**Background**

A dual-port helium leak detector opens and closes its vacuum valves under command of a controller in a card cage. It needs a plug-in driver board that turns those commands into valve current. Service technicians check the supplies at the board's front and swap the whole card on site.

**Goals**

- Drive sixteen valve coils of 25 V, 0.25 A each, all at once if asked.
- Leave every valve unpowered at start-up, at a bus reset and when a supply fails.
- Keep a shorted coil from stopping the other valves, and report a broken coil.
- Let a meter with 2 mm probes read -12, +12, +5 and +25 V against ground from the front, with the card running.
- Come out with no more than 50 N from each hand. Allow 90 N to mate or part each rear connector, which lets go after 4.8 mm.
- Need only a screwdriver to release, with no loose fasteners.
- Offer a flat place of at least 10 x 15 mm at each end of the front for identification.

**Constraints**

- 300 cards a year, spares included.
- Cage to IEC 60297-3-101: 6U, 8HP front, 261.85 x 40.34 x 2.5 mm; double Eurocard, 233.35 x 160 x 1.6 mm, with 2.5 mm of each long edge bare for the guides.
- Rails 245.35 mm apart. Their M2.5 threads are 255.85 mm apart and start 2.5 mm behind the rail's face.
- Two rear sockets, DIN 41612 type C, 64 contacts at 2 A, centres 133.35 mm apart. The upper is VMEbus P1; the lower serves the valves.
- A cabinet door closes 25 mm in front of the panels.
- Nothing may reach past the sides of the 8HP front.
- Mass 400 g at most.
- The front must be earthed to the cage through metal.
- Cage air 10 to 50 °C, with no fan.

---

### 180 N of connector, two hands

Two connectors at 90 N make 180 N. A straight pull asks 90 N of each hand, and the brief allows 50 N. The card therefore needs a mechanical advantage at each end, over at least 4.8 mm of travel.

The other load is electrical: 16 × 0.25 A = 4 A, or 100 W at 25 V, passed on to the valves. At 2 A a contact, that needs at least two pins each way with nothing in hand; the contacts' derating at 50 °C must set the final number.

| Choice | Option | At the brief's limits | Result |
|---|---|---|---|
| Extraction | Fixed grips | 180 / 2 = 90 N a hand | Fails |
| | Jacking screws, M2.5 | 4.8 / 0.45 = 11 turns each, alternating to keep the plugs straight | Slow |
| | Lever at each end | One swing, at 41 to 56 N a hand at first contact | Chosen for speed |
| Pivot | Screw through the handle's eye | A tight screw pinches the eye, a loose one leaves the board unclamped | Rejected |
| | Shouldered bush | Screw tight, eye free | Chosen |
| Panel | Steel | 25.7 cm³ × 7.85 = 202 g, taking the card to about 430 g | Too heavy |
| | Aluminium | 25.7 cm³ × 2.7 = 69 g | Chosen |
| Switches | Eight in one package | 8 × 0.25 A × 1 V = 2 W in one small case, in 50 °C still air | Too hot |
| | Sixteen single Darlingtons | 0.25 W each | Chosen |

### A lever that must reach the rail

The handles pivot at the Eurocard's front holes, 222.25 mm apart. The rail's edge is then (245.35 − 222.25) / 2 = 11.55 mm from the pivot. The heel bears at 12.7 mm, so it catches 1.15 mm of rail. It can hardly come closer, and that fixes the short side of the lever.

The grip reaches 29 mm from the pivot. At first contact the hand gives 90 × 12.7 / 28 = 41 N at the rim, but 90 × 12.7 / 20.5 = 56 N at mid-grip. At 28°, where the plugs let go, the heel bears 14.5 mm from the pivot and the tilted grip has less lever: 90 × 14.5 / (20.5 cos 28°) = 72 N if the connector has not eased. At first contact, using all the room up to the door would move the middle to about 22.3 mm and still need 51 N, so I keep the shorter grip and its door clearance. To meet 50 N, each grip needs, before release, an end that pulls out once the door is open and puts the middle of the hold at least 90 × 14.5 / (50 cos 28°) = 29.6 mm from the pivot. Friction will ask for somewhat more, to be found by test. Its slide and its catch have still to be worked out, and room found for them in the grip, where only about 2 mm parts the label plate's seat from the core. The model still has the shorter grip, without this pull-out end.

The heel meets the rail at 8° and the swing ends at 31°. Travel is 12.7 sin 23° + 7.6 (1 − cos 23°), just over 5.5 mm. A land on the grip's back stops the handle against the panel.

Folded, the arm lies on the window's inner edge at −3°. The middle of the grip's front is then 29 sin 3° = 1.5 mm inboard of the pivot, so pushing the card home there holds the handle shut. Pushing on an open grip opens it further.

### Free handle, tight screw

The bush has a 4.1 mm journal for a 3.7 mm eye. A wave washer of about 4 N fills the remaining 0.4 mm and keeps the handle where it is left. The bush is pressed into an aluminium bracket, and the pivot screw clamps board, bush and bracket together.

The pivot carries about √(90² + 72²) = 115 N at worst. Taken by the bracket alone, that bends the bush at 115 × 2.25 / 5.1 = 51 MPa. C360 yields at about 124 MPa even when annealed, but the notch at the shoulder and the screw's preload have still to be added to the sum before release. On the nylon eye the pressure is 115 / (4.8 × 3.7) = 6.5 MPa.

### Screws that stay, and earth the panel

Each captive screw has a thin neck and runs in a brass sleeve pressed into the panel. It reaches 11 − 3.7 − 2.5 = 4.8 mm behind the panel, which puts 2.3 mm in the rail's thread, 2.0 mm of it at full diameter. Undone, it draws back 4.8 mm, flush with the panel's back, and its thread stops on a tapped land.

A longer screw would grip more thread, but its undone head would stand further out, where the swung grip already passes close. A scoop in the grip makes that room.

The sleeves are metal because a plastic one would creep under the clamp and break the earth path.

### Valves that fall safe

Only the board, its connectors and the mechanical parts are drawn as solids; the circuit belongs to the board's layout, which isn't in the model yet.

Latches hold the commands and feed the Darlingtons. Supervisors clear the latches at reset or when either the logic or the coil supply sags, and pull-downs hold the bases low at power-up. Nothing watches the ±12 V so far: the supervisors must do so too, unless the buyer says that the valves may stay on without them. Each channel has a 400 mA fuse, a clamp diode and a divider that reads back a broken coil.

Five board-mounted jacks end flush with the panel, each 4 mm nose in a 5 mm hole. Resistors in the live ones limit the current if a probe slips.

### Pieces at 300 cards a year

| Piece | Material | Process | What it asks of the shape |
|---|---|---|---|
| Front panel | Aluminium 6061-T6 | Laser cut, drill, ream, countersink, conductive conversion coat | Rounded window corners; 1.1 mm land under each countersink |
| Handles, two hands | PA6-GF30 | Injection moulding, one family tool | Straight pull, 0.5° draft, cored grip |
| Label plates, 2 | Aluminium 6061-T6 | Laser cut, bevel, anodise | Bevels that slide under the grip's lips |
| End brackets, 2 | Aluminium 6061-T6 | Saw, mill, drill, ream | One shape for both ends |
| Pivot bushes, 2 | Brass C360 | Turn | All diameters in one chucking |
| Centre support | Aluminium 6063-T6 | Saw from angle, drill, tap | 4 mm legs for thread |
| Sleeves, 2 | Brass C360, nickel plated | Turn, mill, tap | Shank and bore in one chucking |
| Board | FR4, four layers | Drill, plate, etch, rout | Rear plugs stop 3.0 mm from the long edges |

Three hundred shots a year is little work for a mould, so the tool has no side actions and makes both hands at once.

Bought parts are the rear plugs, jacks, captive screws, standard M2.5 screws and nuts, wave washers and electronic parts.

### Building from the panel backwards

1. Press the sleeves into the panel and run the captive screws in through their lands.
2. Fix the brackets and centre support with countersunk screws from the front.
3. Pass each handle's eye through its window, add the washer, and press the bush through both into the bracket.
4. Fit the jacks and plugs to the board, screw down the plugs and solder.
5. Bring the board forward so that the jacks enter their holes. Fit the pivot screws, lock nuts and support screw.
6. Slide in the label plates on a film of adhesive.

### Check against the brief

| Target | Verdict |
|---|---|
| Sixteen coils at 0.25 A | To be tested; switch loss about 16 × 0.25 × 1 = 4 W |
| Valves safe at start-up, reset and supply failure | Not yet met for a ±12 V failure, which nothing watches; the rest to be tested |
| Shorted coil isolated, broken coil reported | To be tested |
| Five test points, 2 mm probe | Probe fit met, bore 2.05 mm, but a probe body over 5 mm thick needs the lower handle turned out, by no more than 8° or the heel bears on the rail and strains the captive screws; readings to be tested |
| 50 N a hand | **Missed**: at mid-grip 56 N at first contact, and up to 72 N late in the swing if the connector has not eased. At the rim 41 N, rising to 53 N, before friction |
| Connectors released at 4.8 mm | Met, 5.5 mm |
| Screwdriver only, no loose fasteners | Met, unless a captive screw is deliberately unscrewed through its land |
| Identification, 10 x 15 mm | Met, 11.2 x 18.5 mm at each end |
| 300 a year | Processes chosen for it; not costed |
| Cage, guide and socket sizes | Met by dimension, except that the end brackets, bushes and handles reach over the bare edge strips in the board's first 7 mm; fit to be tried in a gauge cage. Question to the buyer, to be settled before release: can the guides start 7 mm behind the board's front edge? |
| Door at 25 mm | Met, at most 21.4 mm over the whole swing |
| Within the 8HP width | Met by the parts drawn, 0.2 to 38.9 mm of 40.34 mm |
| 400 g | Met by estimate, about 300 g |
| Earthed front | Metal path throughout; resistance to be tested |
| 10 to 50 °C, no fan | To be tested |

I accept these weak spots, all but the thread engagement, which stays open:

- With the lower handle shut, its grip is 2.6 mm from the lowest jack's axis. A thick probe needs the handle turned out; at 8° the gap is 7.9 mm.
- Thread engagement in the rail is under one diameter. The tightening torque that 2.0 mm of thread can bear must be worked out, and the screw and its neck lengthened, with more room in the grip for the undone head, if that is too little.
- Blown fuses are soldered, so they are a bench repair.
- A handle comes off only after the board is removed and the bush pressed out.

design.py (build123d, millimetres) builds the pieces and their assembly, and ends with product, the parts list, where each made piece names the folder of its shop programs. Its other words: bodies: what moves as one, the first standing still; joins: how the copies of a body hold; joints: a tree, each at 0 in the pose drawn; after: joints that move first; holds_by: the pair that keeps a setting, or hand, or load; flexible: thin and springy; stops: copies that meet at the end of a range; order: each copy with the way it comes from, and how far; show: about six seconds of the product at work; stands: false if it is held, hung or bolted down; mounted: what a wall, door or bench holds; hosted: borne by the machine named in part_of; part_of: the larger machine; yearly: how many are made in a year; spec: the ratings, loads, sizes and flows of such a product; turn: leaves its place by turning.

FILE: design.py
"""Valve driver card of a helium leak detector: a 6U, 8HP plug-in unit with two ejector handles."""
from math import cos, radians, sin

from build123d import *


# Front panel, IEC 60297-3-101 6U 8HP. Its left edge is x = 0; its back, y = 0, lies on the cage rails.
PANEL_W, PANEL_H, PANEL_T = 40.34, 261.85, 2.5
SCREW_X = 12.5
CAGE_PITCH = 255.85
CAGE_ZS = [(PANEL_H + side * CAGE_PITCH) / 2 for side in (1, -1)]
WINDOW_X, WINDOW_W, WINDOW_H, WINDOW_END, WINDOW_R = 6, 5.4, 13.8, 4, 0.5
SEAT_D, PRESS, LEAD_IN = 4, 0.03, 0.2  # reamed seats of sleeves and pivot bushes
JACK_X, JACK_HOLE = 9.1, 5
JACK_ZS = [219 - 9 * k for k in range(3)] + [41.2 - 9.5 * k for k in range(2)]
SUPPORT_X = 31.4

# M2.5 fasteners
THREAD, PITCH, CLEAR = 2.5, 0.45, 2.7
PAN_D, PAN_H, PAN_DOME, POINT = 5, 2.1, 1.2, 0.3  # ISO 7045
SUNK_D, SUNK_DOME, SUNK_L, SINK_D = 4.7, 0.6, 8, 5.5  # ISO 7047, in a countersink of ISO 15065
RECESS_R, RECESS_W = 1.4, 0.6  # ISO 4757, size 1
NUT_AF, NUT_H, LOCK_NUT_H = 5, 2, 2.75  # ISO 4032 and ISO 10511
CAPTIVE_L, NECK_D, NECK_L = 11, 1.8, 5.7

# Board, IEC 60297-3-101 double Eurocard
BOARD_D, BOARD_H, BOARD_T = 160, 233.35, 1.6
BOARD_X, BOARD_Y, BOARD_Z = 2.3, 2.5, (PANEL_H - BOARD_H) / 2
PARTS_X = BOARD_X + BOARD_T
HOLE_FRONT, HOLE_EDGE, HOLE_PITCH = 3.6, 5.55, 88.9
FRONT_HOLES = [(HOLE_FRONT, v) for v in (BOARD_H - HOLE_EDGE, HOLE_EDGE, HOLE_EDGE + HOLE_PITCH)]
PIVOT_Y = BOARD_Y + HOLE_FRONT
UPPER_Z, LOWER_Z, SUPPORT_Z = [BOARD_Z + v for _, v in FRONT_HOLES]
OFFSET = 6.1  # from each board screw to its panel screw
PANEL_SCREWS = [(SCREW_X, UPPER_Z + OFFSET), (SCREW_X, LOWER_Z - OFFSET), (SUPPORT_X, SUPPORT_Z + OFFSET)]

# Rear plugs, IEC 60603-2 (DIN 41612) type C, rows a and c
PLUG_PITCH, PLUG_INSET, PLUG_HOLE, PLUG_EAR = 133.35, 2.76, 2.85, 6
PLUG_L, PLUG_H, PLUG_D, PLUG_BACK, EAR_W = 87.5, 11, 11.7, -1.5, 5.1
SHROUD_D, SHROUD_WALL = 6.3, 1.1
PIN_PITCH, PINS, PIN, PIN_HOLE, PIN_TIP, LEAD_L = 2.54, 32, 0.6, 1, 9, 3
PLUGS = [(BOARD_D - PLUG_INSET, (BOARD_H + side * PLUG_PITCH) / 2) for side in (1, -1)]
PLUG_HOLES = [(u, v + side * HOLE_PITCH / 2) for u, v in PLUGS for side in (1, -1)]

# Test jacks for a 2 mm probe
JACK_D, JACK_BORE, JACK_MOUTH = 4, 2.05, 2.6
JACK_L, LEG_FRONT, LEG_PITCH, LEG_W, LEG_T, LEG_HOLE = 19, 2.5, 10.16, 1.1, 0.4, 1.3
JACKS = [(LEG_FRONT, z - BOARD_Z) for z in JACK_ZS]

# Ejector handles, about their pivots. At 0 degrees a grip stands square to the panel, in line with its pivot.
SHUT = -3  # a stop past centre: pushing the card home by its grips holds them shut
TOUCH, SWING = 8, 31  # the heel meets the rail, and has drawn the card out by 5.5
AJAR = 12.5
GRIP_X, GRIP_W, GRIP_H, GRIP_REACH = 0.6, 18.5, 15.6, 29
BACK_Y, BACK_Z, FLARE_R, RIM, RIM_R = -12, 0.3, 80, 2, 0.3  # the grip from the side
SCOOP_Y, SCOOP_Z, SCOOP_R = -26.1, 13.5, 2  # room for the sleeve and the undone captive screw
FLANGE_D, FLANGE_T = 7, 0.5  # of the pivot bush
ARM_X, ARM_T = PARTS_X + FLANGE_T, 3.7
EYE_D, EYE_BORE = 8.5, 5
HEEL_Z, HEEL_R, ROOT_Z, RELIEF = 12.7, 1.5, 9.5, 0.3  # bears on the rail of an IEC 60297-3-101 cage, opening 245.35
SILL_Z = PANEL_H - WINDOW_END - WINDOW_H - UPPER_Z
WALL, DRAFT, CORE_L, CORE_H, STOP_LAND = 2, 0.5, 12.5, 2.8, 2.5
LABEL_H, LABEL_T, LABEL_LAND, LABEL_SEAT, LIP_GAP = 13.6, 1.5, 0.3, 1.2, 12.8
LABEL_PLAY = 0.25  # under the lips
SEAT_Y, RIM_Y, FACE_Y = LABEL_SEAT - GRIP_REACH, RIM - GRIP_REACH, -PIVOT_Y - PANEL_T

# End brackets, pivot bushes and centre support
BRACKET_W, BRACKET_D, BRACKET_IN, BRACKET_OUT = 8, 10, 3.5, 9.5
STEP_Z, STEP_Y, FOOT_T, POCKET_W, POCKET_R = 3, 5.2, 3, 5.2, 1.6
BUSH_D, BUSH_L, BUSH_EDGE = EYE_BORE - 0.2, SCREW_X - BRACKET_W / 2 - PARTS_X, 0.1
WASHER_D, WASHER_BORE, WASHER_T, WASHER_H = 6.15, 4.9, 0.15, BUSH_L - FLANGE_T - ARM_T
SUPPORT_L, SUPPORT_D, SUPPORT_T, SUPPORT_W = 35, 15, 4, 14

# Sleeves of the captive screws
SLEEVE_D, SLEEVE_AF, SLEEVE_CUP, SLEEVE_GAP = 7, 5, 5.3, 3.4
SLEEVE_H, SLEEVE_FLOOR, SHANK_L = 5, 3.7, PANEL_T - 0.1
SLEEVE_LAND, SLEEVE_BORE, SLEEVE_MOUTH = 2 * PITCH, 2.6, 3

ON_FACE = (Align.CENTER, Align.CENTER, Align.MIN)


def make_panel():
    """Lies face up, with its lower left corner at the origin."""
    with BuildPart() as panel:
        with BuildSketch():
            Rectangle(PANEL_W, PANEL_H, align=Align.MIN)
            with Locations((WINDOW_X, PANEL_H / 2)), GridLocations(0, PANEL_H - 2 * WINDOW_END - WINDOW_H, 1, 2):
                RectangleRounded(WINDOW_W, WINDOW_H, WINDOW_R, mode=Mode.SUBTRACT)
            with Locations([(SCREW_X, z) for z in CAGE_ZS]):
                Circle(SEAT_D / 2, mode=Mode.SUBTRACT)
            with Locations([(JACK_X, z) for z in JACK_ZS]):
                Circle(JACK_HOLE / 2, mode=Mode.SUBTRACT)
        extrude(amount=PANEL_T)
        with Locations([(x, z, PANEL_T) for x, z in PANEL_SCREWS]):
            CounterSinkHole(CLEAR / 2, SINK_D / 2, counter_sink_angle=90)
    return panel.part


def label_section(height=LABEL_H):
    """Corners of the bevelled plate: thickness toward -y, height along z."""
    half = [(0, height / 2), (-LABEL_LAND, height / 2), (-LABEL_T, height / 2 - LABEL_T + LABEL_LAND)]
    return half + [(y, -z) for y, z in reversed(half)]


def swung(angle, y, z):
    """The point of a handle that lies at y, z from the pivot when it is opened by angle."""
    return Vector(y, z).rotate(Axis.Z, angle)


def grip_core():
    with BuildPart() as core:  # hollows the grip from its left side
        with BuildSketch(Plane.YZ.offset(GRIP_X)), Locations(swung(SWING, FACE_Y - STOP_LAND - CORE_L / 2, SCOOP_Z - WALL - CORE_H / 2)):
            SlotOverall(CORE_L, CORE_H, rotation=SWING)
        extrude(amount=GRIP_W - WALL, taper=DRAFT)
    return core.part


def make_upper_handle():
    """Stands at 0 degrees, with the pivot on the x axis; the mould parts at the arm's left face."""
    top, back = GRIP_H / 2, (BACK_Y, BACK_Z)
    land = [swung(SWING, FACE_Y, z) for z in (SCOOP_Z - STOP_LAND, SCOOP_Z)]  # lies on the panel at full swing
    sill = [swung(SHUT, y, SILL_Z) for y in (FACE_Y - WALL / 2, 0)]  # lies on the window's edge when shut
    scoop = swung(SWING, FACE_Y + (SCOOP_Y - land[1].X) / cos(radians(SWING)), SCOOP_Z)
    parting = Plane.YZ.offset(ARM_X)
    with BuildPart() as handle:
        # grip, flared for finger and thumb
        with BuildSketch(parting) as grip:
            with BuildLine():
                RadiusArc((RIM_Y, -top), back, FLARE_R)
                Polyline(back, *land, scoop, (SCOOP_Y, top), (-GRIP_REACH, top), (-GRIP_REACH, -top), (RIM_Y, -top))
            make_face()
            fillet([v for v in grip.vertices() if abs(v.Y) > top - RIM_R], RIM_R)
            fillet(grip.vertices().sort_by_distance(scoop)[0], SCOOP_R)
        extrude(amount=GRIP_X + GRIP_W - ARM_X, taper=DRAFT)
        extrude(grip.sketch, amount=GRIP_X - ARM_X, taper=DRAFT)
        # arm with heel and eye
        with BuildSketch(parting) as arm:
            with BuildLine():
                heel = CenterArc(swung(TOUCH, -PIVOT_Y - HEEL_R, HEEL_Z), HEEL_R, TOUCH, 125)
                shoulder, root = swung(55, EYE_D / 2, 0), swung(TOUCH, -PIVOT_Y - RELIEF, ROOT_Z)
                Polyline(heel @ 1, land[1], back, *sill, shoulder, root, heel @ 0)
            make_face()
            Circle(EYE_D / 2)
            fillet([arm.vertices().sort_by_distance(corner)[0] for corner in (root, sill[0], (-EYE_D / 2, SILL_Z))], WALL / 2)
        extrude(amount=ARM_T, taper=DRAFT)
        with Locations(parting):
            Hole(EYE_BORE / 2)
        # dovetail seat of the label plate
        with BuildSketch(parting) as seat, Locations((SEAT_Y, 0)):
            Polygon(*label_section(LABEL_H + LABEL_PLAY), align=None)
            Rectangle(2 * LABEL_T, LIP_GAP, align=(Align.MAX, Align.CENTER))
        for way in (1, -1):
            extrude(seat.sketch, amount=way * GRIP_W, taper=-DRAFT, mode=Mode.SUBTRACT)
        add(grip_core(), mode=Mode.SUBTRACT)
    return handle.part


def make_lower_handle():
    return mirror(make_upper_handle(), Plane.XY)


def make_label_plate():
    with BuildPart() as plate:
        with BuildSketch(Plane.YZ):
            Polygon(*label_section(), align=None)
        extrude(amount=GRIP_W)
    return plate.part


def make_end_bracket():
    """An L-shaped block; y = 0 bears on the panel, and the pivot screw lies at z = 0."""
    with BuildPart() as bracket:
        with BuildSketch(Plane.YZ):
            Polygon((0, -BRACKET_IN), (BRACKET_D, -BRACKET_IN), (BRACKET_D, STEP_Z), (STEP_Y, STEP_Z), (STEP_Y, BRACKET_OUT), (0, BRACKET_OUT), align=None)
            with Locations((PIVOT_Y, 0)):
                Circle(SEAT_D / 2, mode=Mode.SUBTRACT)
        extrude(amount=BRACKET_W / 2, both=True)
        # open pocket that keeps the nut from turning
        with BuildSketch(Plane.XZ.offset(-STEP_Y)), Locations((0, STEP_Z)):
            RectangleRounded(POCKET_W, BRACKET_OUT, POCKET_R, align=(Align.CENTER, Align.MIN))
        extrude(amount=STEP_Y - FOOT_T, mode=Mode.SUBTRACT)
        with Locations(Plane.XZ * Pos(0, OFFSET)):
            Hole(CLEAR / 2)
    return bracket.part


def make_pivot_bush():
    """The hollow stub that a handle turns on. It is pressed through the bracket, and its flange keeps eye and washer on."""
    with BuildPart() as bush:
        Cylinder(FLANGE_D / 2, FLANGE_T, align=ON_FACE)
        for d, length, edge in ((BUSH_D, BUSH_L, BUSH_EDGE), (SEAT_D + PRESS, BUSH_L + BRACKET_W, LEAD_IN)):
            Cylinder(d / 2, length, align=ON_FACE)
            chamfer(bush.edges().filter_by(GeomType.CIRCLE).sort_by(Axis.Z)[-1], edge)
        Hole(CLEAR / 2)
    return bush.part


def make_centre_support():
    """A slice of angle: the long leg lies on the panel, the short one on the board."""
    with BuildPart() as support:
        with BuildSketch():
            Rectangle(SUPPORT_L, SUPPORT_T, align=Align.MIN)
            Rectangle(SUPPORT_T, SUPPORT_D, align=Align.MIN)
        extrude(amount=SUPPORT_W / 2, both=True)
        with Locations(Plane.XZ * Pos(SUPPORT_X - PARTS_X, OFFSET / 2), Plane.YZ * Pos(PIVOT_Y, -OFFSET / 2)):
            Hole(THREAD / 2)
    return support.part


def make_sleeve():
    """A flatted cup on the panel's face, z = 0, that clamps and earths the panel.

    The screw is run in through the tapped land, which then traps its neck; the bore behind guides its thread."""
    with BuildPart() as sleeve:
        with BuildSketch():
            Circle(SLEEVE_D / 2)
            Rectangle(SLEEVE_D, SLEEVE_AF, mode=Mode.INTERSECT)
        extrude(amount=SLEEVE_H)
        with BuildSketch(Plane.XY.offset(SLEEVE_FLOOR)):
            Circle(SLEEVE_CUP / 2)
            Rectangle(SLEEVE_GAP, SLEEVE_D)
        extrude(amount=SLEEVE_H, mode=Mode.SUBTRACT)
        with Locations((0, 0, -SHANK_L)):
            Cylinder((SEAT_D + PRESS) / 2, SHANK_L, align=ON_FACE)
        chamfer(sleeve.edges().sort_by(Axis.Z)[0], LEAD_IN)
        with Locations(Plane(origin=(0, 0, -SHANK_L), z_dir=(0, 0, -1))):
            CounterSinkHole(SLEEVE_BORE / 2, SLEEVE_MOUTH / 2, SHANK_L + SLEEVE_FLOOR - SLEEVE_LAND, 90)
        Hole(THREAD / 2)
    return sleeve.part


def make_board():
    """The bare board: x runs from the front edge to the rear, y from the lower edge up."""
    with BuildPart() as board:
        with BuildSketch():
            Rectangle(BOARD_D, BOARD_H, align=Align.MIN)
            with Locations(FRONT_HOLES):
                Circle(CLEAR / 2, mode=Mode.SUBTRACT)
            with Locations(PLUG_HOLES):
                Circle(PLUG_HOLE / 2, mode=Mode.SUBTRACT)
            with Locations([(u - 2 * PIN_PITCH, v) for u, v in PLUGS]), GridLocations(2 * PIN_PITCH, PIN_PITCH, 2, PINS):
                Circle(PIN_HOLE / 2, mode=Mode.SUBTRACT)
            with Locations(JACKS), Locations((0, 0), (LEG_PITCH, 0)):
                Circle(LEG_HOLE / 2, mode=Mode.SUBTRACT)
        extrude(amount=BOARD_T)
    return board.part


def make_rear_plug():
    """Stands on the board, z = 0, with the origin between its screw holes; the shroud opens toward +x."""
    with BuildPart() as plug:
        with Locations((PLUG_BACK + PLUG_D / 2, 0)):
            Box(PLUG_D, PLUG_L, PLUG_H, align=ON_FACE)
        with Locations((PLUG_BACK + PLUG_D, 0, PLUG_H / 2)):
            Box(2 * SHROUD_D, PLUG_L - 2 * SHROUD_WALL, PLUG_H - 2 * SHROUD_WALL, mode=Mode.SUBTRACT)
        with GridLocations(0, HOLE_PITCH, 1, 2):
            Box(EAR_W, EAR_W, PLUG_EAR, align=ON_FACE)
            with Locations((0, 0, PLUG_EAR)):
                Box(PAN_D + 0.6, PAN_D + 0.6, PLUG_H, align=ON_FACE, mode=Mode.SUBTRACT)
            Hole(PLUG_HOLE / 2)
        # right-angle pins of rows a and c
        for x, z in ((-PIN_PITCH, PLUG_H / 2 - PIN_PITCH), (-3 * PIN_PITCH, PLUG_H / 2 + PIN_PITCH)):
            with Locations((x - PIN / 2, 0, z + PIN / 2)), GridLocations(0, PIN_PITCH, 1, PINS):
                Box(PIN_TIP - x, PIN, PIN, align=(Align.MIN, Align.CENTER, Align.MAX))
                Box(PIN, PIN, z + LEAD_L, align=(Align.MIN, Align.CENTER, Align.MAX))
    return plug.part


def make_test_jack():
    """Stands on the board, z = 0, with the origin at its front leg; the nose ends flush with the panel."""
    axis, nose = JACK_X - PARTS_X, -(LEG_FRONT + BOARD_Y + PANEL_T)
    mouth = Plane(origin=(nose, 0, axis), z_dir=(-1, 0, 0))
    with BuildPart() as jack:
        with BuildSketch(mouth):
            Circle(JACK_D / 2)
        extrude(amount=-JACK_L)
        with Locations((nose + JACK_L, 0, 0)):
            Box(nose + JACK_L + LEG_FRONT, JACK_D, axis, align=(Align.MAX, Align.CENTER, Align.MIN))
        with Locations((0, 0), (LEG_PITCH, 0)):
            Box(LEG_T, LEG_W, LEAD_L, align=(Align.CENTER, Align.CENTER, Align.MAX))
        with Locations(mouth):
            CounterSinkHole(JACK_BORE / 2, JACK_MOUTH / 2, JACK_L - 2)
    return jack.part


def cross_recess(top):
    """The recess in a head whose crown is at z = top."""
    with BuildPart() as recess:
        with BuildSketch(Plane.XZ, Plane.YZ):
            Polygon((-RECESS_R, top), (-RECESS_W, top - RECESS_R), (RECESS_W, top - RECESS_R), (RECESS_R, top), align=None)
        extrude(amount=RECESS_W / 2, both=True)
    return recess.part


def make_pan_screw(length, neck=0):
    """ISO 7045; with a thinned neck it is the captive panel screw."""
    with BuildPart() as screw:
        with BuildSketch(Plane.XZ):
            with BuildLine():
                crown = EllipticalCenterArc((0, PAN_H - PAN_DOME), PAN_D / 2, PAN_DOME, arc_size=90)
                Polyline(crown @ 1, (0, -length), (THREAD / 2 - POINT, -length), (THREAD / 2, POINT - length), (THREAD / 2, 0), (PAN_D / 2, 0), crown @ 0)
            make_face()
            if neck:
                with Locations((NECK_D / 2, -neck)):
                    Rectangle(THREAD, neck, align=Align.MIN, mode=Mode.SUBTRACT)
        revolve(axis=Axis.Z)
        add(cross_recess(PAN_H), mode=Mode.SUBTRACT)
    return screw.part


def make_bracket_screw():
    """ISO 7047, raised countersunk head."""
    with BuildPart() as screw:
        with BuildSketch(Plane.XZ):
            with BuildLine():
                crown = TangentArc((0, SUNK_DOME), (SUNK_D / 2, 0), tangent=(1, 0))
                Polyline(crown @ 0, (0, -SUNK_L), (THREAD / 2, -SUNK_L), (THREAD / 2, (THREAD - SINK_D) / 2), (SUNK_D / 2, (SUNK_D - SINK_D) / 2), crown @ 1)
            make_face()
        revolve(axis=Axis.Z)
        add(cross_recess(SUNK_DOME), mode=Mode.SUBTRACT)
    return screw.part


def make_nut(locking=False):
    with BuildPart() as nut:
        with BuildSketch():
            RegularPolygon(NUT_AF / 2, 6, major_radius=False, rotation=30)
        extrude(amount=NUT_H)
        if locking:
            Cylinder(0.45 * NUT_AF, LOCK_NUT_H, align=ON_FACE)  # collar round the nylon insert
        Hole(THREAD / 2)
    return nut.part


def make_wave_washer():
    """At its fitted height: it presses the eye against the bush's flange, so that a handle stays where it is left."""
    wave, turns = (WASHER_H - WASHER_T) / 2, [radians(a) for a in range(0, 360, 10)]
    rims = [Edge.make_spline([(d / 2 * cos(a), d / 2 * sin(a), wave + wave * cos(3 * a)) for a in turns], periodic=True) for d in (WASHER_BORE, WASHER_D)]
    with BuildPart() as washer:
        extrude(Face.make_surface_from_curves(*rims), amount=WASHER_T, dir=(0, 0, 1))
    return washer.part


if __name__ == "__main__":
    panel_back = Plane.XZ.location
    panel_face = panel_back * Pos(Z=PANEL_T)
    solder_side = Pos(BOARD_X, BOARD_Y, BOARD_Z) * Plane.YZ.location
    parts_side = solder_side * Pos(Z=BOARD_T)
    flip = Rot(X=180)
    upper = Pos(0, PIVOT_Y, UPPER_Z) * Rot(X=-AJAR)
    lower = Pos(0, PIVOT_Y, LOWER_Z) * Rot(X=AJAR)
    label, bracket, bush, sleeve = make_label_plate(), make_end_bracket(), make_pivot_bush(), make_sleeve()
    plug, jack, nut, bracket_screw = make_rear_plug(), make_test_jack(), make_nut(), make_bracket_screw()
    captive, pivot_screw, board_screw = make_pan_screw(CAPTIVE_L, NECK_L), make_pan_screw(18), make_pan_screw(10)
    assembly = Compound(children=[
        panel_back * make_panel(),  # Front panel-1
        upper * make_upper_handle(),  # Upper handle-1
        lower * make_lower_handle(),  # Lower handle-1
        upper * Pos(GRIP_X, SEAT_Y) * label,  # Label plate-1
        lower * Pos(GRIP_X, SEAT_Y) * label,  # Label plate-2
        Pos(SCREW_X, 0, UPPER_Z) * bracket,  # End bracket-1
        Pos(SCREW_X, 0, LOWER_Z) * Rot(Y=180) * bracket,  # End bracket-2
        *[parts_side * Pos(at) * bush for at in FRONT_HOLES[:2]],  # Pivot bush
        *[parts_side * Pos(*at, FLANGE_T + ARM_T) * make_wave_washer() for at in FRONT_HOLES[:2]],  # Wave washer
        Pos(PARTS_X, 0, SUPPORT_Z + OFFSET / 2) * make_centre_support(),  # Centre support-1
        *[panel_face * Pos(SCREW_X, z) * sleeve for z in CAGE_ZS],  # Sleeve
        *[panel_face * Pos(SCREW_X, z, SLEEVE_FLOOR) * captive for z in CAGE_ZS],  # Captive screw
        solder_side * make_board(),  # Board-1
        *[parts_side * Pos(at) * plug for at in PLUGS],  # Rear plug
        *[parts_side * Pos(at) * jack for at in JACKS],  # Test jack
        *[panel_face * Pos(at) * bracket_screw for at in PANEL_SCREWS],  # Bracket screw
        *[panel_back * Pos(*at, -FOOT_T) * flip * nut for at in PANEL_SCREWS[:2]],  # Nut
        *[solder_side * Pos(at) * flip * pivot_screw for at in FRONT_HOLES[:2]],  # Pivot screw
        *[parts_side * Pos(*at, BUSH_L + BRACKET_W) * make_nut(locking=True) for at in FRONT_HOLES[:2]],  # Lock nut
        *[solder_side * Pos(at) * flip * board_screw for at in PLUG_HOLES],  # Board screw
        *[parts_side * Pos(*at, PLUG_EAR) * Rot(Z=30) * nut for at in PLUG_HOLES],  # Nut
        solder_side * Pos(FRONT_HOLES[2]) * flip * make_pan_screw(6),  # Support screw-1
    ])


def copies(name, first, last):
    return [f"{name}-{k}" for k in range(first, last + 1)]


def screws_out(slide, turn):
    return {f"{end} lock.{way}": value for end in ("upper", "lower") for way, value in (("slide", slide), ("turn", turn))}


def handles_at(angle):
    return {f"{end} eject": angle - AJAR for end in ("upper", "lower")}


FRONT, REAR, LEFT, RIGHT = [0, -1, 0], [0, 1, 0], [-1, 0, 0], [1, 0, 0]
FLOAT = NECK_L - SLEEVE_LAND  # a screw reaches this far into the rail, and draws back flush with the panel
THROUGH_WINDOW = [[0, -1.2, 3], [0, -1.3, 4], [0, -20, 0]]  # the eye's way out of the panel

product = {
    "name": "Valve driver card for a helium leak detector",
    "yearly": 300,
    "part_of": "helium leak detector's card cage",
    "stands": False,
    "mounted": ["Front panel-1"],  # the cage's guides and sockets also carry the board and its plugs
    "spec": {
        "size": [PANEL_W, None, PANEL_H], "range_c": [10, 50], "grams": 300,
        "volts": 25, "watts": 100,  # passed on to the valve coils; the card itself loses about 4 W
        "mates": [["Front panel-1", "IEC 60297-3-101 6U 8HP panel"], ["Board-1", "IEC 60297-3-101 card guides"],
                  *[[name, "DIN 41612 type C"] for name in copies("Rear plug", 1, 2)],  # the upper one is VMEbus P1, an A16 D08(O) slave
                  *[[name, "M2.5"] for name in copies("Captive screw", 1, 2)],
                  *[[name, "2 mm test probe"] for name in copies("Test jack", 1, 5)]],
        "loads": [{"joint": "upper eject", "newtons": 50}, {"joint": "lower eject", "newtons": 50}],
    },
    "pieces": {
        "Front panel": {"folder": "front_panel", "material": "aluminium 6061-T6", "finish": "brushed aluminium"},
        "Upper handle": {"folder": "upper_handle", "material": "PA6-GF30", "finish": "black plastic"},
        "Lower handle": {"folder": "lower_handle", "material": "PA6-GF30", "finish": "black plastic"},
        "Label plate": {"folder": "label_plate", "material": "aluminium 6061-T6", "finish": "anodised aluminium"},
        "End bracket": {"folder": "end_bracket", "material": "aluminium 6061-T6", "finish": "aluminium"},
        "Pivot bush": {"folder": "pivot_bush", "material": "brass C360", "finish": "brass"},
        "Centre support": {"folder": "centre_support", "material": "aluminium 6063-T6", "finish": "aluminium"},
        "Sleeve": {"folder": "sleeve", "material": "brass C360", "finish": "satin nickel"},  # metal, so that the clamp does not creep
        "Board": {"folder": "board", "material": "FR4", "finish": "green plastic"},
        "Rear plug": {"bought": "DIN 41612 type C plug, 64 pins, right angle, 2 A a pin", "material": "PBT-GF30", "finish": "light grey plastic", "grams": 13},
        "Test jack": {"bought": "test jack for boards, 2 mm probe, horizontal, 5 A", "material": "PA6", "finish": "black plastic", "grams": 0.6},
        "Captive screw": {"bought": "captive panel screw M2.5x11, cross recess", "material": "steel", "finish": "nickel", "hosted": True,
                          "threads": [{"male": True, "d": THREAD, "pitch": PITCH, "from": [0, 0, -NECK_L], "to": [0, 0, -CAPTIVE_L]}]},
        "Bracket screw": {"bought": "raised countersunk screw ISO 7047 M2.5x8, cross recess", "material": "steel", "finish": "nickel",
                          "threads": [{"male": True, "d": THREAD, "pitch": PITCH, "from": [0, 0, (THREAD - SINK_D) / 2], "to": [0, 0, -SUNK_L]}]},
        "Pivot screw": {"bought": "ISO7045 M2.5x18"},
        "Board screw": {"bought": "ISO7045 M2.5x10"},
        "Support screw": {"bought": "ISO7045 M2.5x6"},
        "Nut": {"bought": "ISO4032 M2.5"},  # plain nuts and the support's tapped holes take thread-locking compound, which the joins leave out
        "Lock nut": {"bought": "ISO10511 M2.5"},
        "Wave washer": {"bought": "wave spring washer 4.9 x 6.15 x 0.15, free height 0.76, 4 N", "material": "spring steel", "finish": "bright steel",
                        "grams": 0.013, "flexible": True},
    },
    "bodies": {
        "card": ["Front panel-1"],
        "upper handle": ["Upper handle-1", "Label plate-1"],
        "lower handle": ["Lower handle-1", "Label plate-2"],
        "upper screw": ["Captive screw-1"],
        "lower screw": ["Captive screw-2"],
    },
    "joins": [
        ["Label plate-1", "Upper handle-1", "glue"],  # the lips hold the plates; a film of adhesive keeps them from sliding
        ["Label plate-2", "Lower handle-1", "glue"],
        *[[name, "Front panel-1", "press"] for name in copies("Sleeve", 1, 2)],
        *[[f"Pivot bush-{k}", f"End bracket-{k}", "press"] for k in (1, 2)],
        *[[name, "Board-1", "solder"] for name in copies("Rear plug", 1, 2) + copies("Test jack", 1, 5)],  # by their metal legs
    ],
    "joints": [
        {"name": "upper eject", "type": "hinge", "on": "card", "moves": "upper handle", "at": [ARM_X + ARM_T / 2, PIVOT_Y, UPPER_Z], "axis": LEFT,
         "range": [SHUT - AJAR, SWING - AJAR], "after": {"upper lock.slide": FLOAT}, "holds_by": ["Wave washer-1", "Upper handle-1"]},
        {"name": "lower eject", "type": "hinge", "on": "card", "moves": "lower handle", "at": [ARM_X + ARM_T / 2, PIVOT_Y, LOWER_Z], "axis": RIGHT,
         "range": [SHUT - AJAR, SWING - AJAR], "after": {"lower lock.slide": FLOAT}, "holds_by": ["Wave washer-2", "Lower handle-1"]},
        {"name": "upper lock", "type": "turn-slide", "on": "card", "moves": "upper screw", "at": [SCREW_X, -PANEL_T, CAGE_ZS[0]], "axis": FRONT,
         "range": [0, FLOAT]},
        {"name": "lower lock", "type": "turn-slide", "on": "card", "moves": "lower screw", "at": [SCREW_X, -PANEL_T, CAGE_ZS[1]], "axis": FRONT,
         "range": [0, FLOAT]},
    ],
    "stops": [
        *[{"joint": "upper eject", "at": at - AJAR, "between": ["Upper handle-1", "Front panel-1"]} for at in (SHUT, SWING)],
        *[{"joint": "lower eject", "at": at - AJAR, "between": ["Lower handle-1", "Front panel-1"]} for at in (SHUT, SWING)],
        *[{"joint": "upper lock.slide", "at": at, "between": ["Captive screw-1", "Sleeve-1"]} for at in (0, FLOAT)],
        *[{"joint": "lower lock.slide", "at": at, "between": ["Captive screw-2", "Sleeve-2"]} for at in (0, FLOAT)],
    ],
    "order": [
        {"put": ["Front panel-1"]},
        {"put": copies("Sleeve", 1, 2), "from": FRONT, "travel": 10},
        {"put": copies("Captive screw", 1, 2), "from": FRONT, "travel": 15},
        {"put": copies("End bracket", 1, 2) + ["Centre support-1"], "from": REAR, "travel": 10},
        {"put": copies("Nut", 1, 2), "from": REAR, "travel": 15},
        {"put": copies("Bracket screw", 1, 3), "from": FRONT, "travel": 15},
        {"put": ["Upper handle-1"], "turn": {"at": [0, PIVOT_Y, UPPER_Z], "axis": LEFT, "angle": -AJAR}, "path": THROUGH_WINDOW},
        {"put": ["Lower handle-1"], "turn": {"at": [0, PIVOT_Y, LOWER_Z], "axis": RIGHT, "angle": -AJAR}, "path": [[x, y, -z] for x, y, z in THROUGH_WINDOW]},
        {"put": copies("Wave washer", 1, 2), "from": REAR, "travel": 15},
        {"put": copies("Pivot bush", 1, 2), "from": LEFT, "travel": 10},
        {"group": "circuit", "steps": [
            {"put": ["Board-1"]},
            {"put": copies("Test jack", 1, 5) + copies("Rear plug", 1, 2), "from": RIGHT, "travel": 10},
            {"put": copies("Board screw", 1, 4), "from": LEFT, "travel": 20},
            {"put": copies("Nut", 3, 6), "from": RIGHT, "travel": 10},
        ]},
        {"put": ["@circuit"], "from": REAR, "travel": 25},
        {"put": copies("Pivot screw", 1, 2) + ["Support screw-1"], "from": LEFT, "travel": 25},
        {"put": copies("Lock nut", 1, 2), "from": RIGHT, "travel": 10},
        {"put": copies("Label plate", 1, 2), "from": RIGHT, "travel": 25},
    ],
    "show": [
        {"move": handles_at(SHUT), "seconds": 0.5},
        {"move": screws_out(FLOAT, 360 * FLOAT / PITCH), "seconds": 1.8},
        {"move": handles_at(SWING), "seconds": 1.2},
        {"move": handles_at(SHUT), "seconds": 1},
        {"move": screws_out(0, 0), "seconds": 1.8},
    ],
}
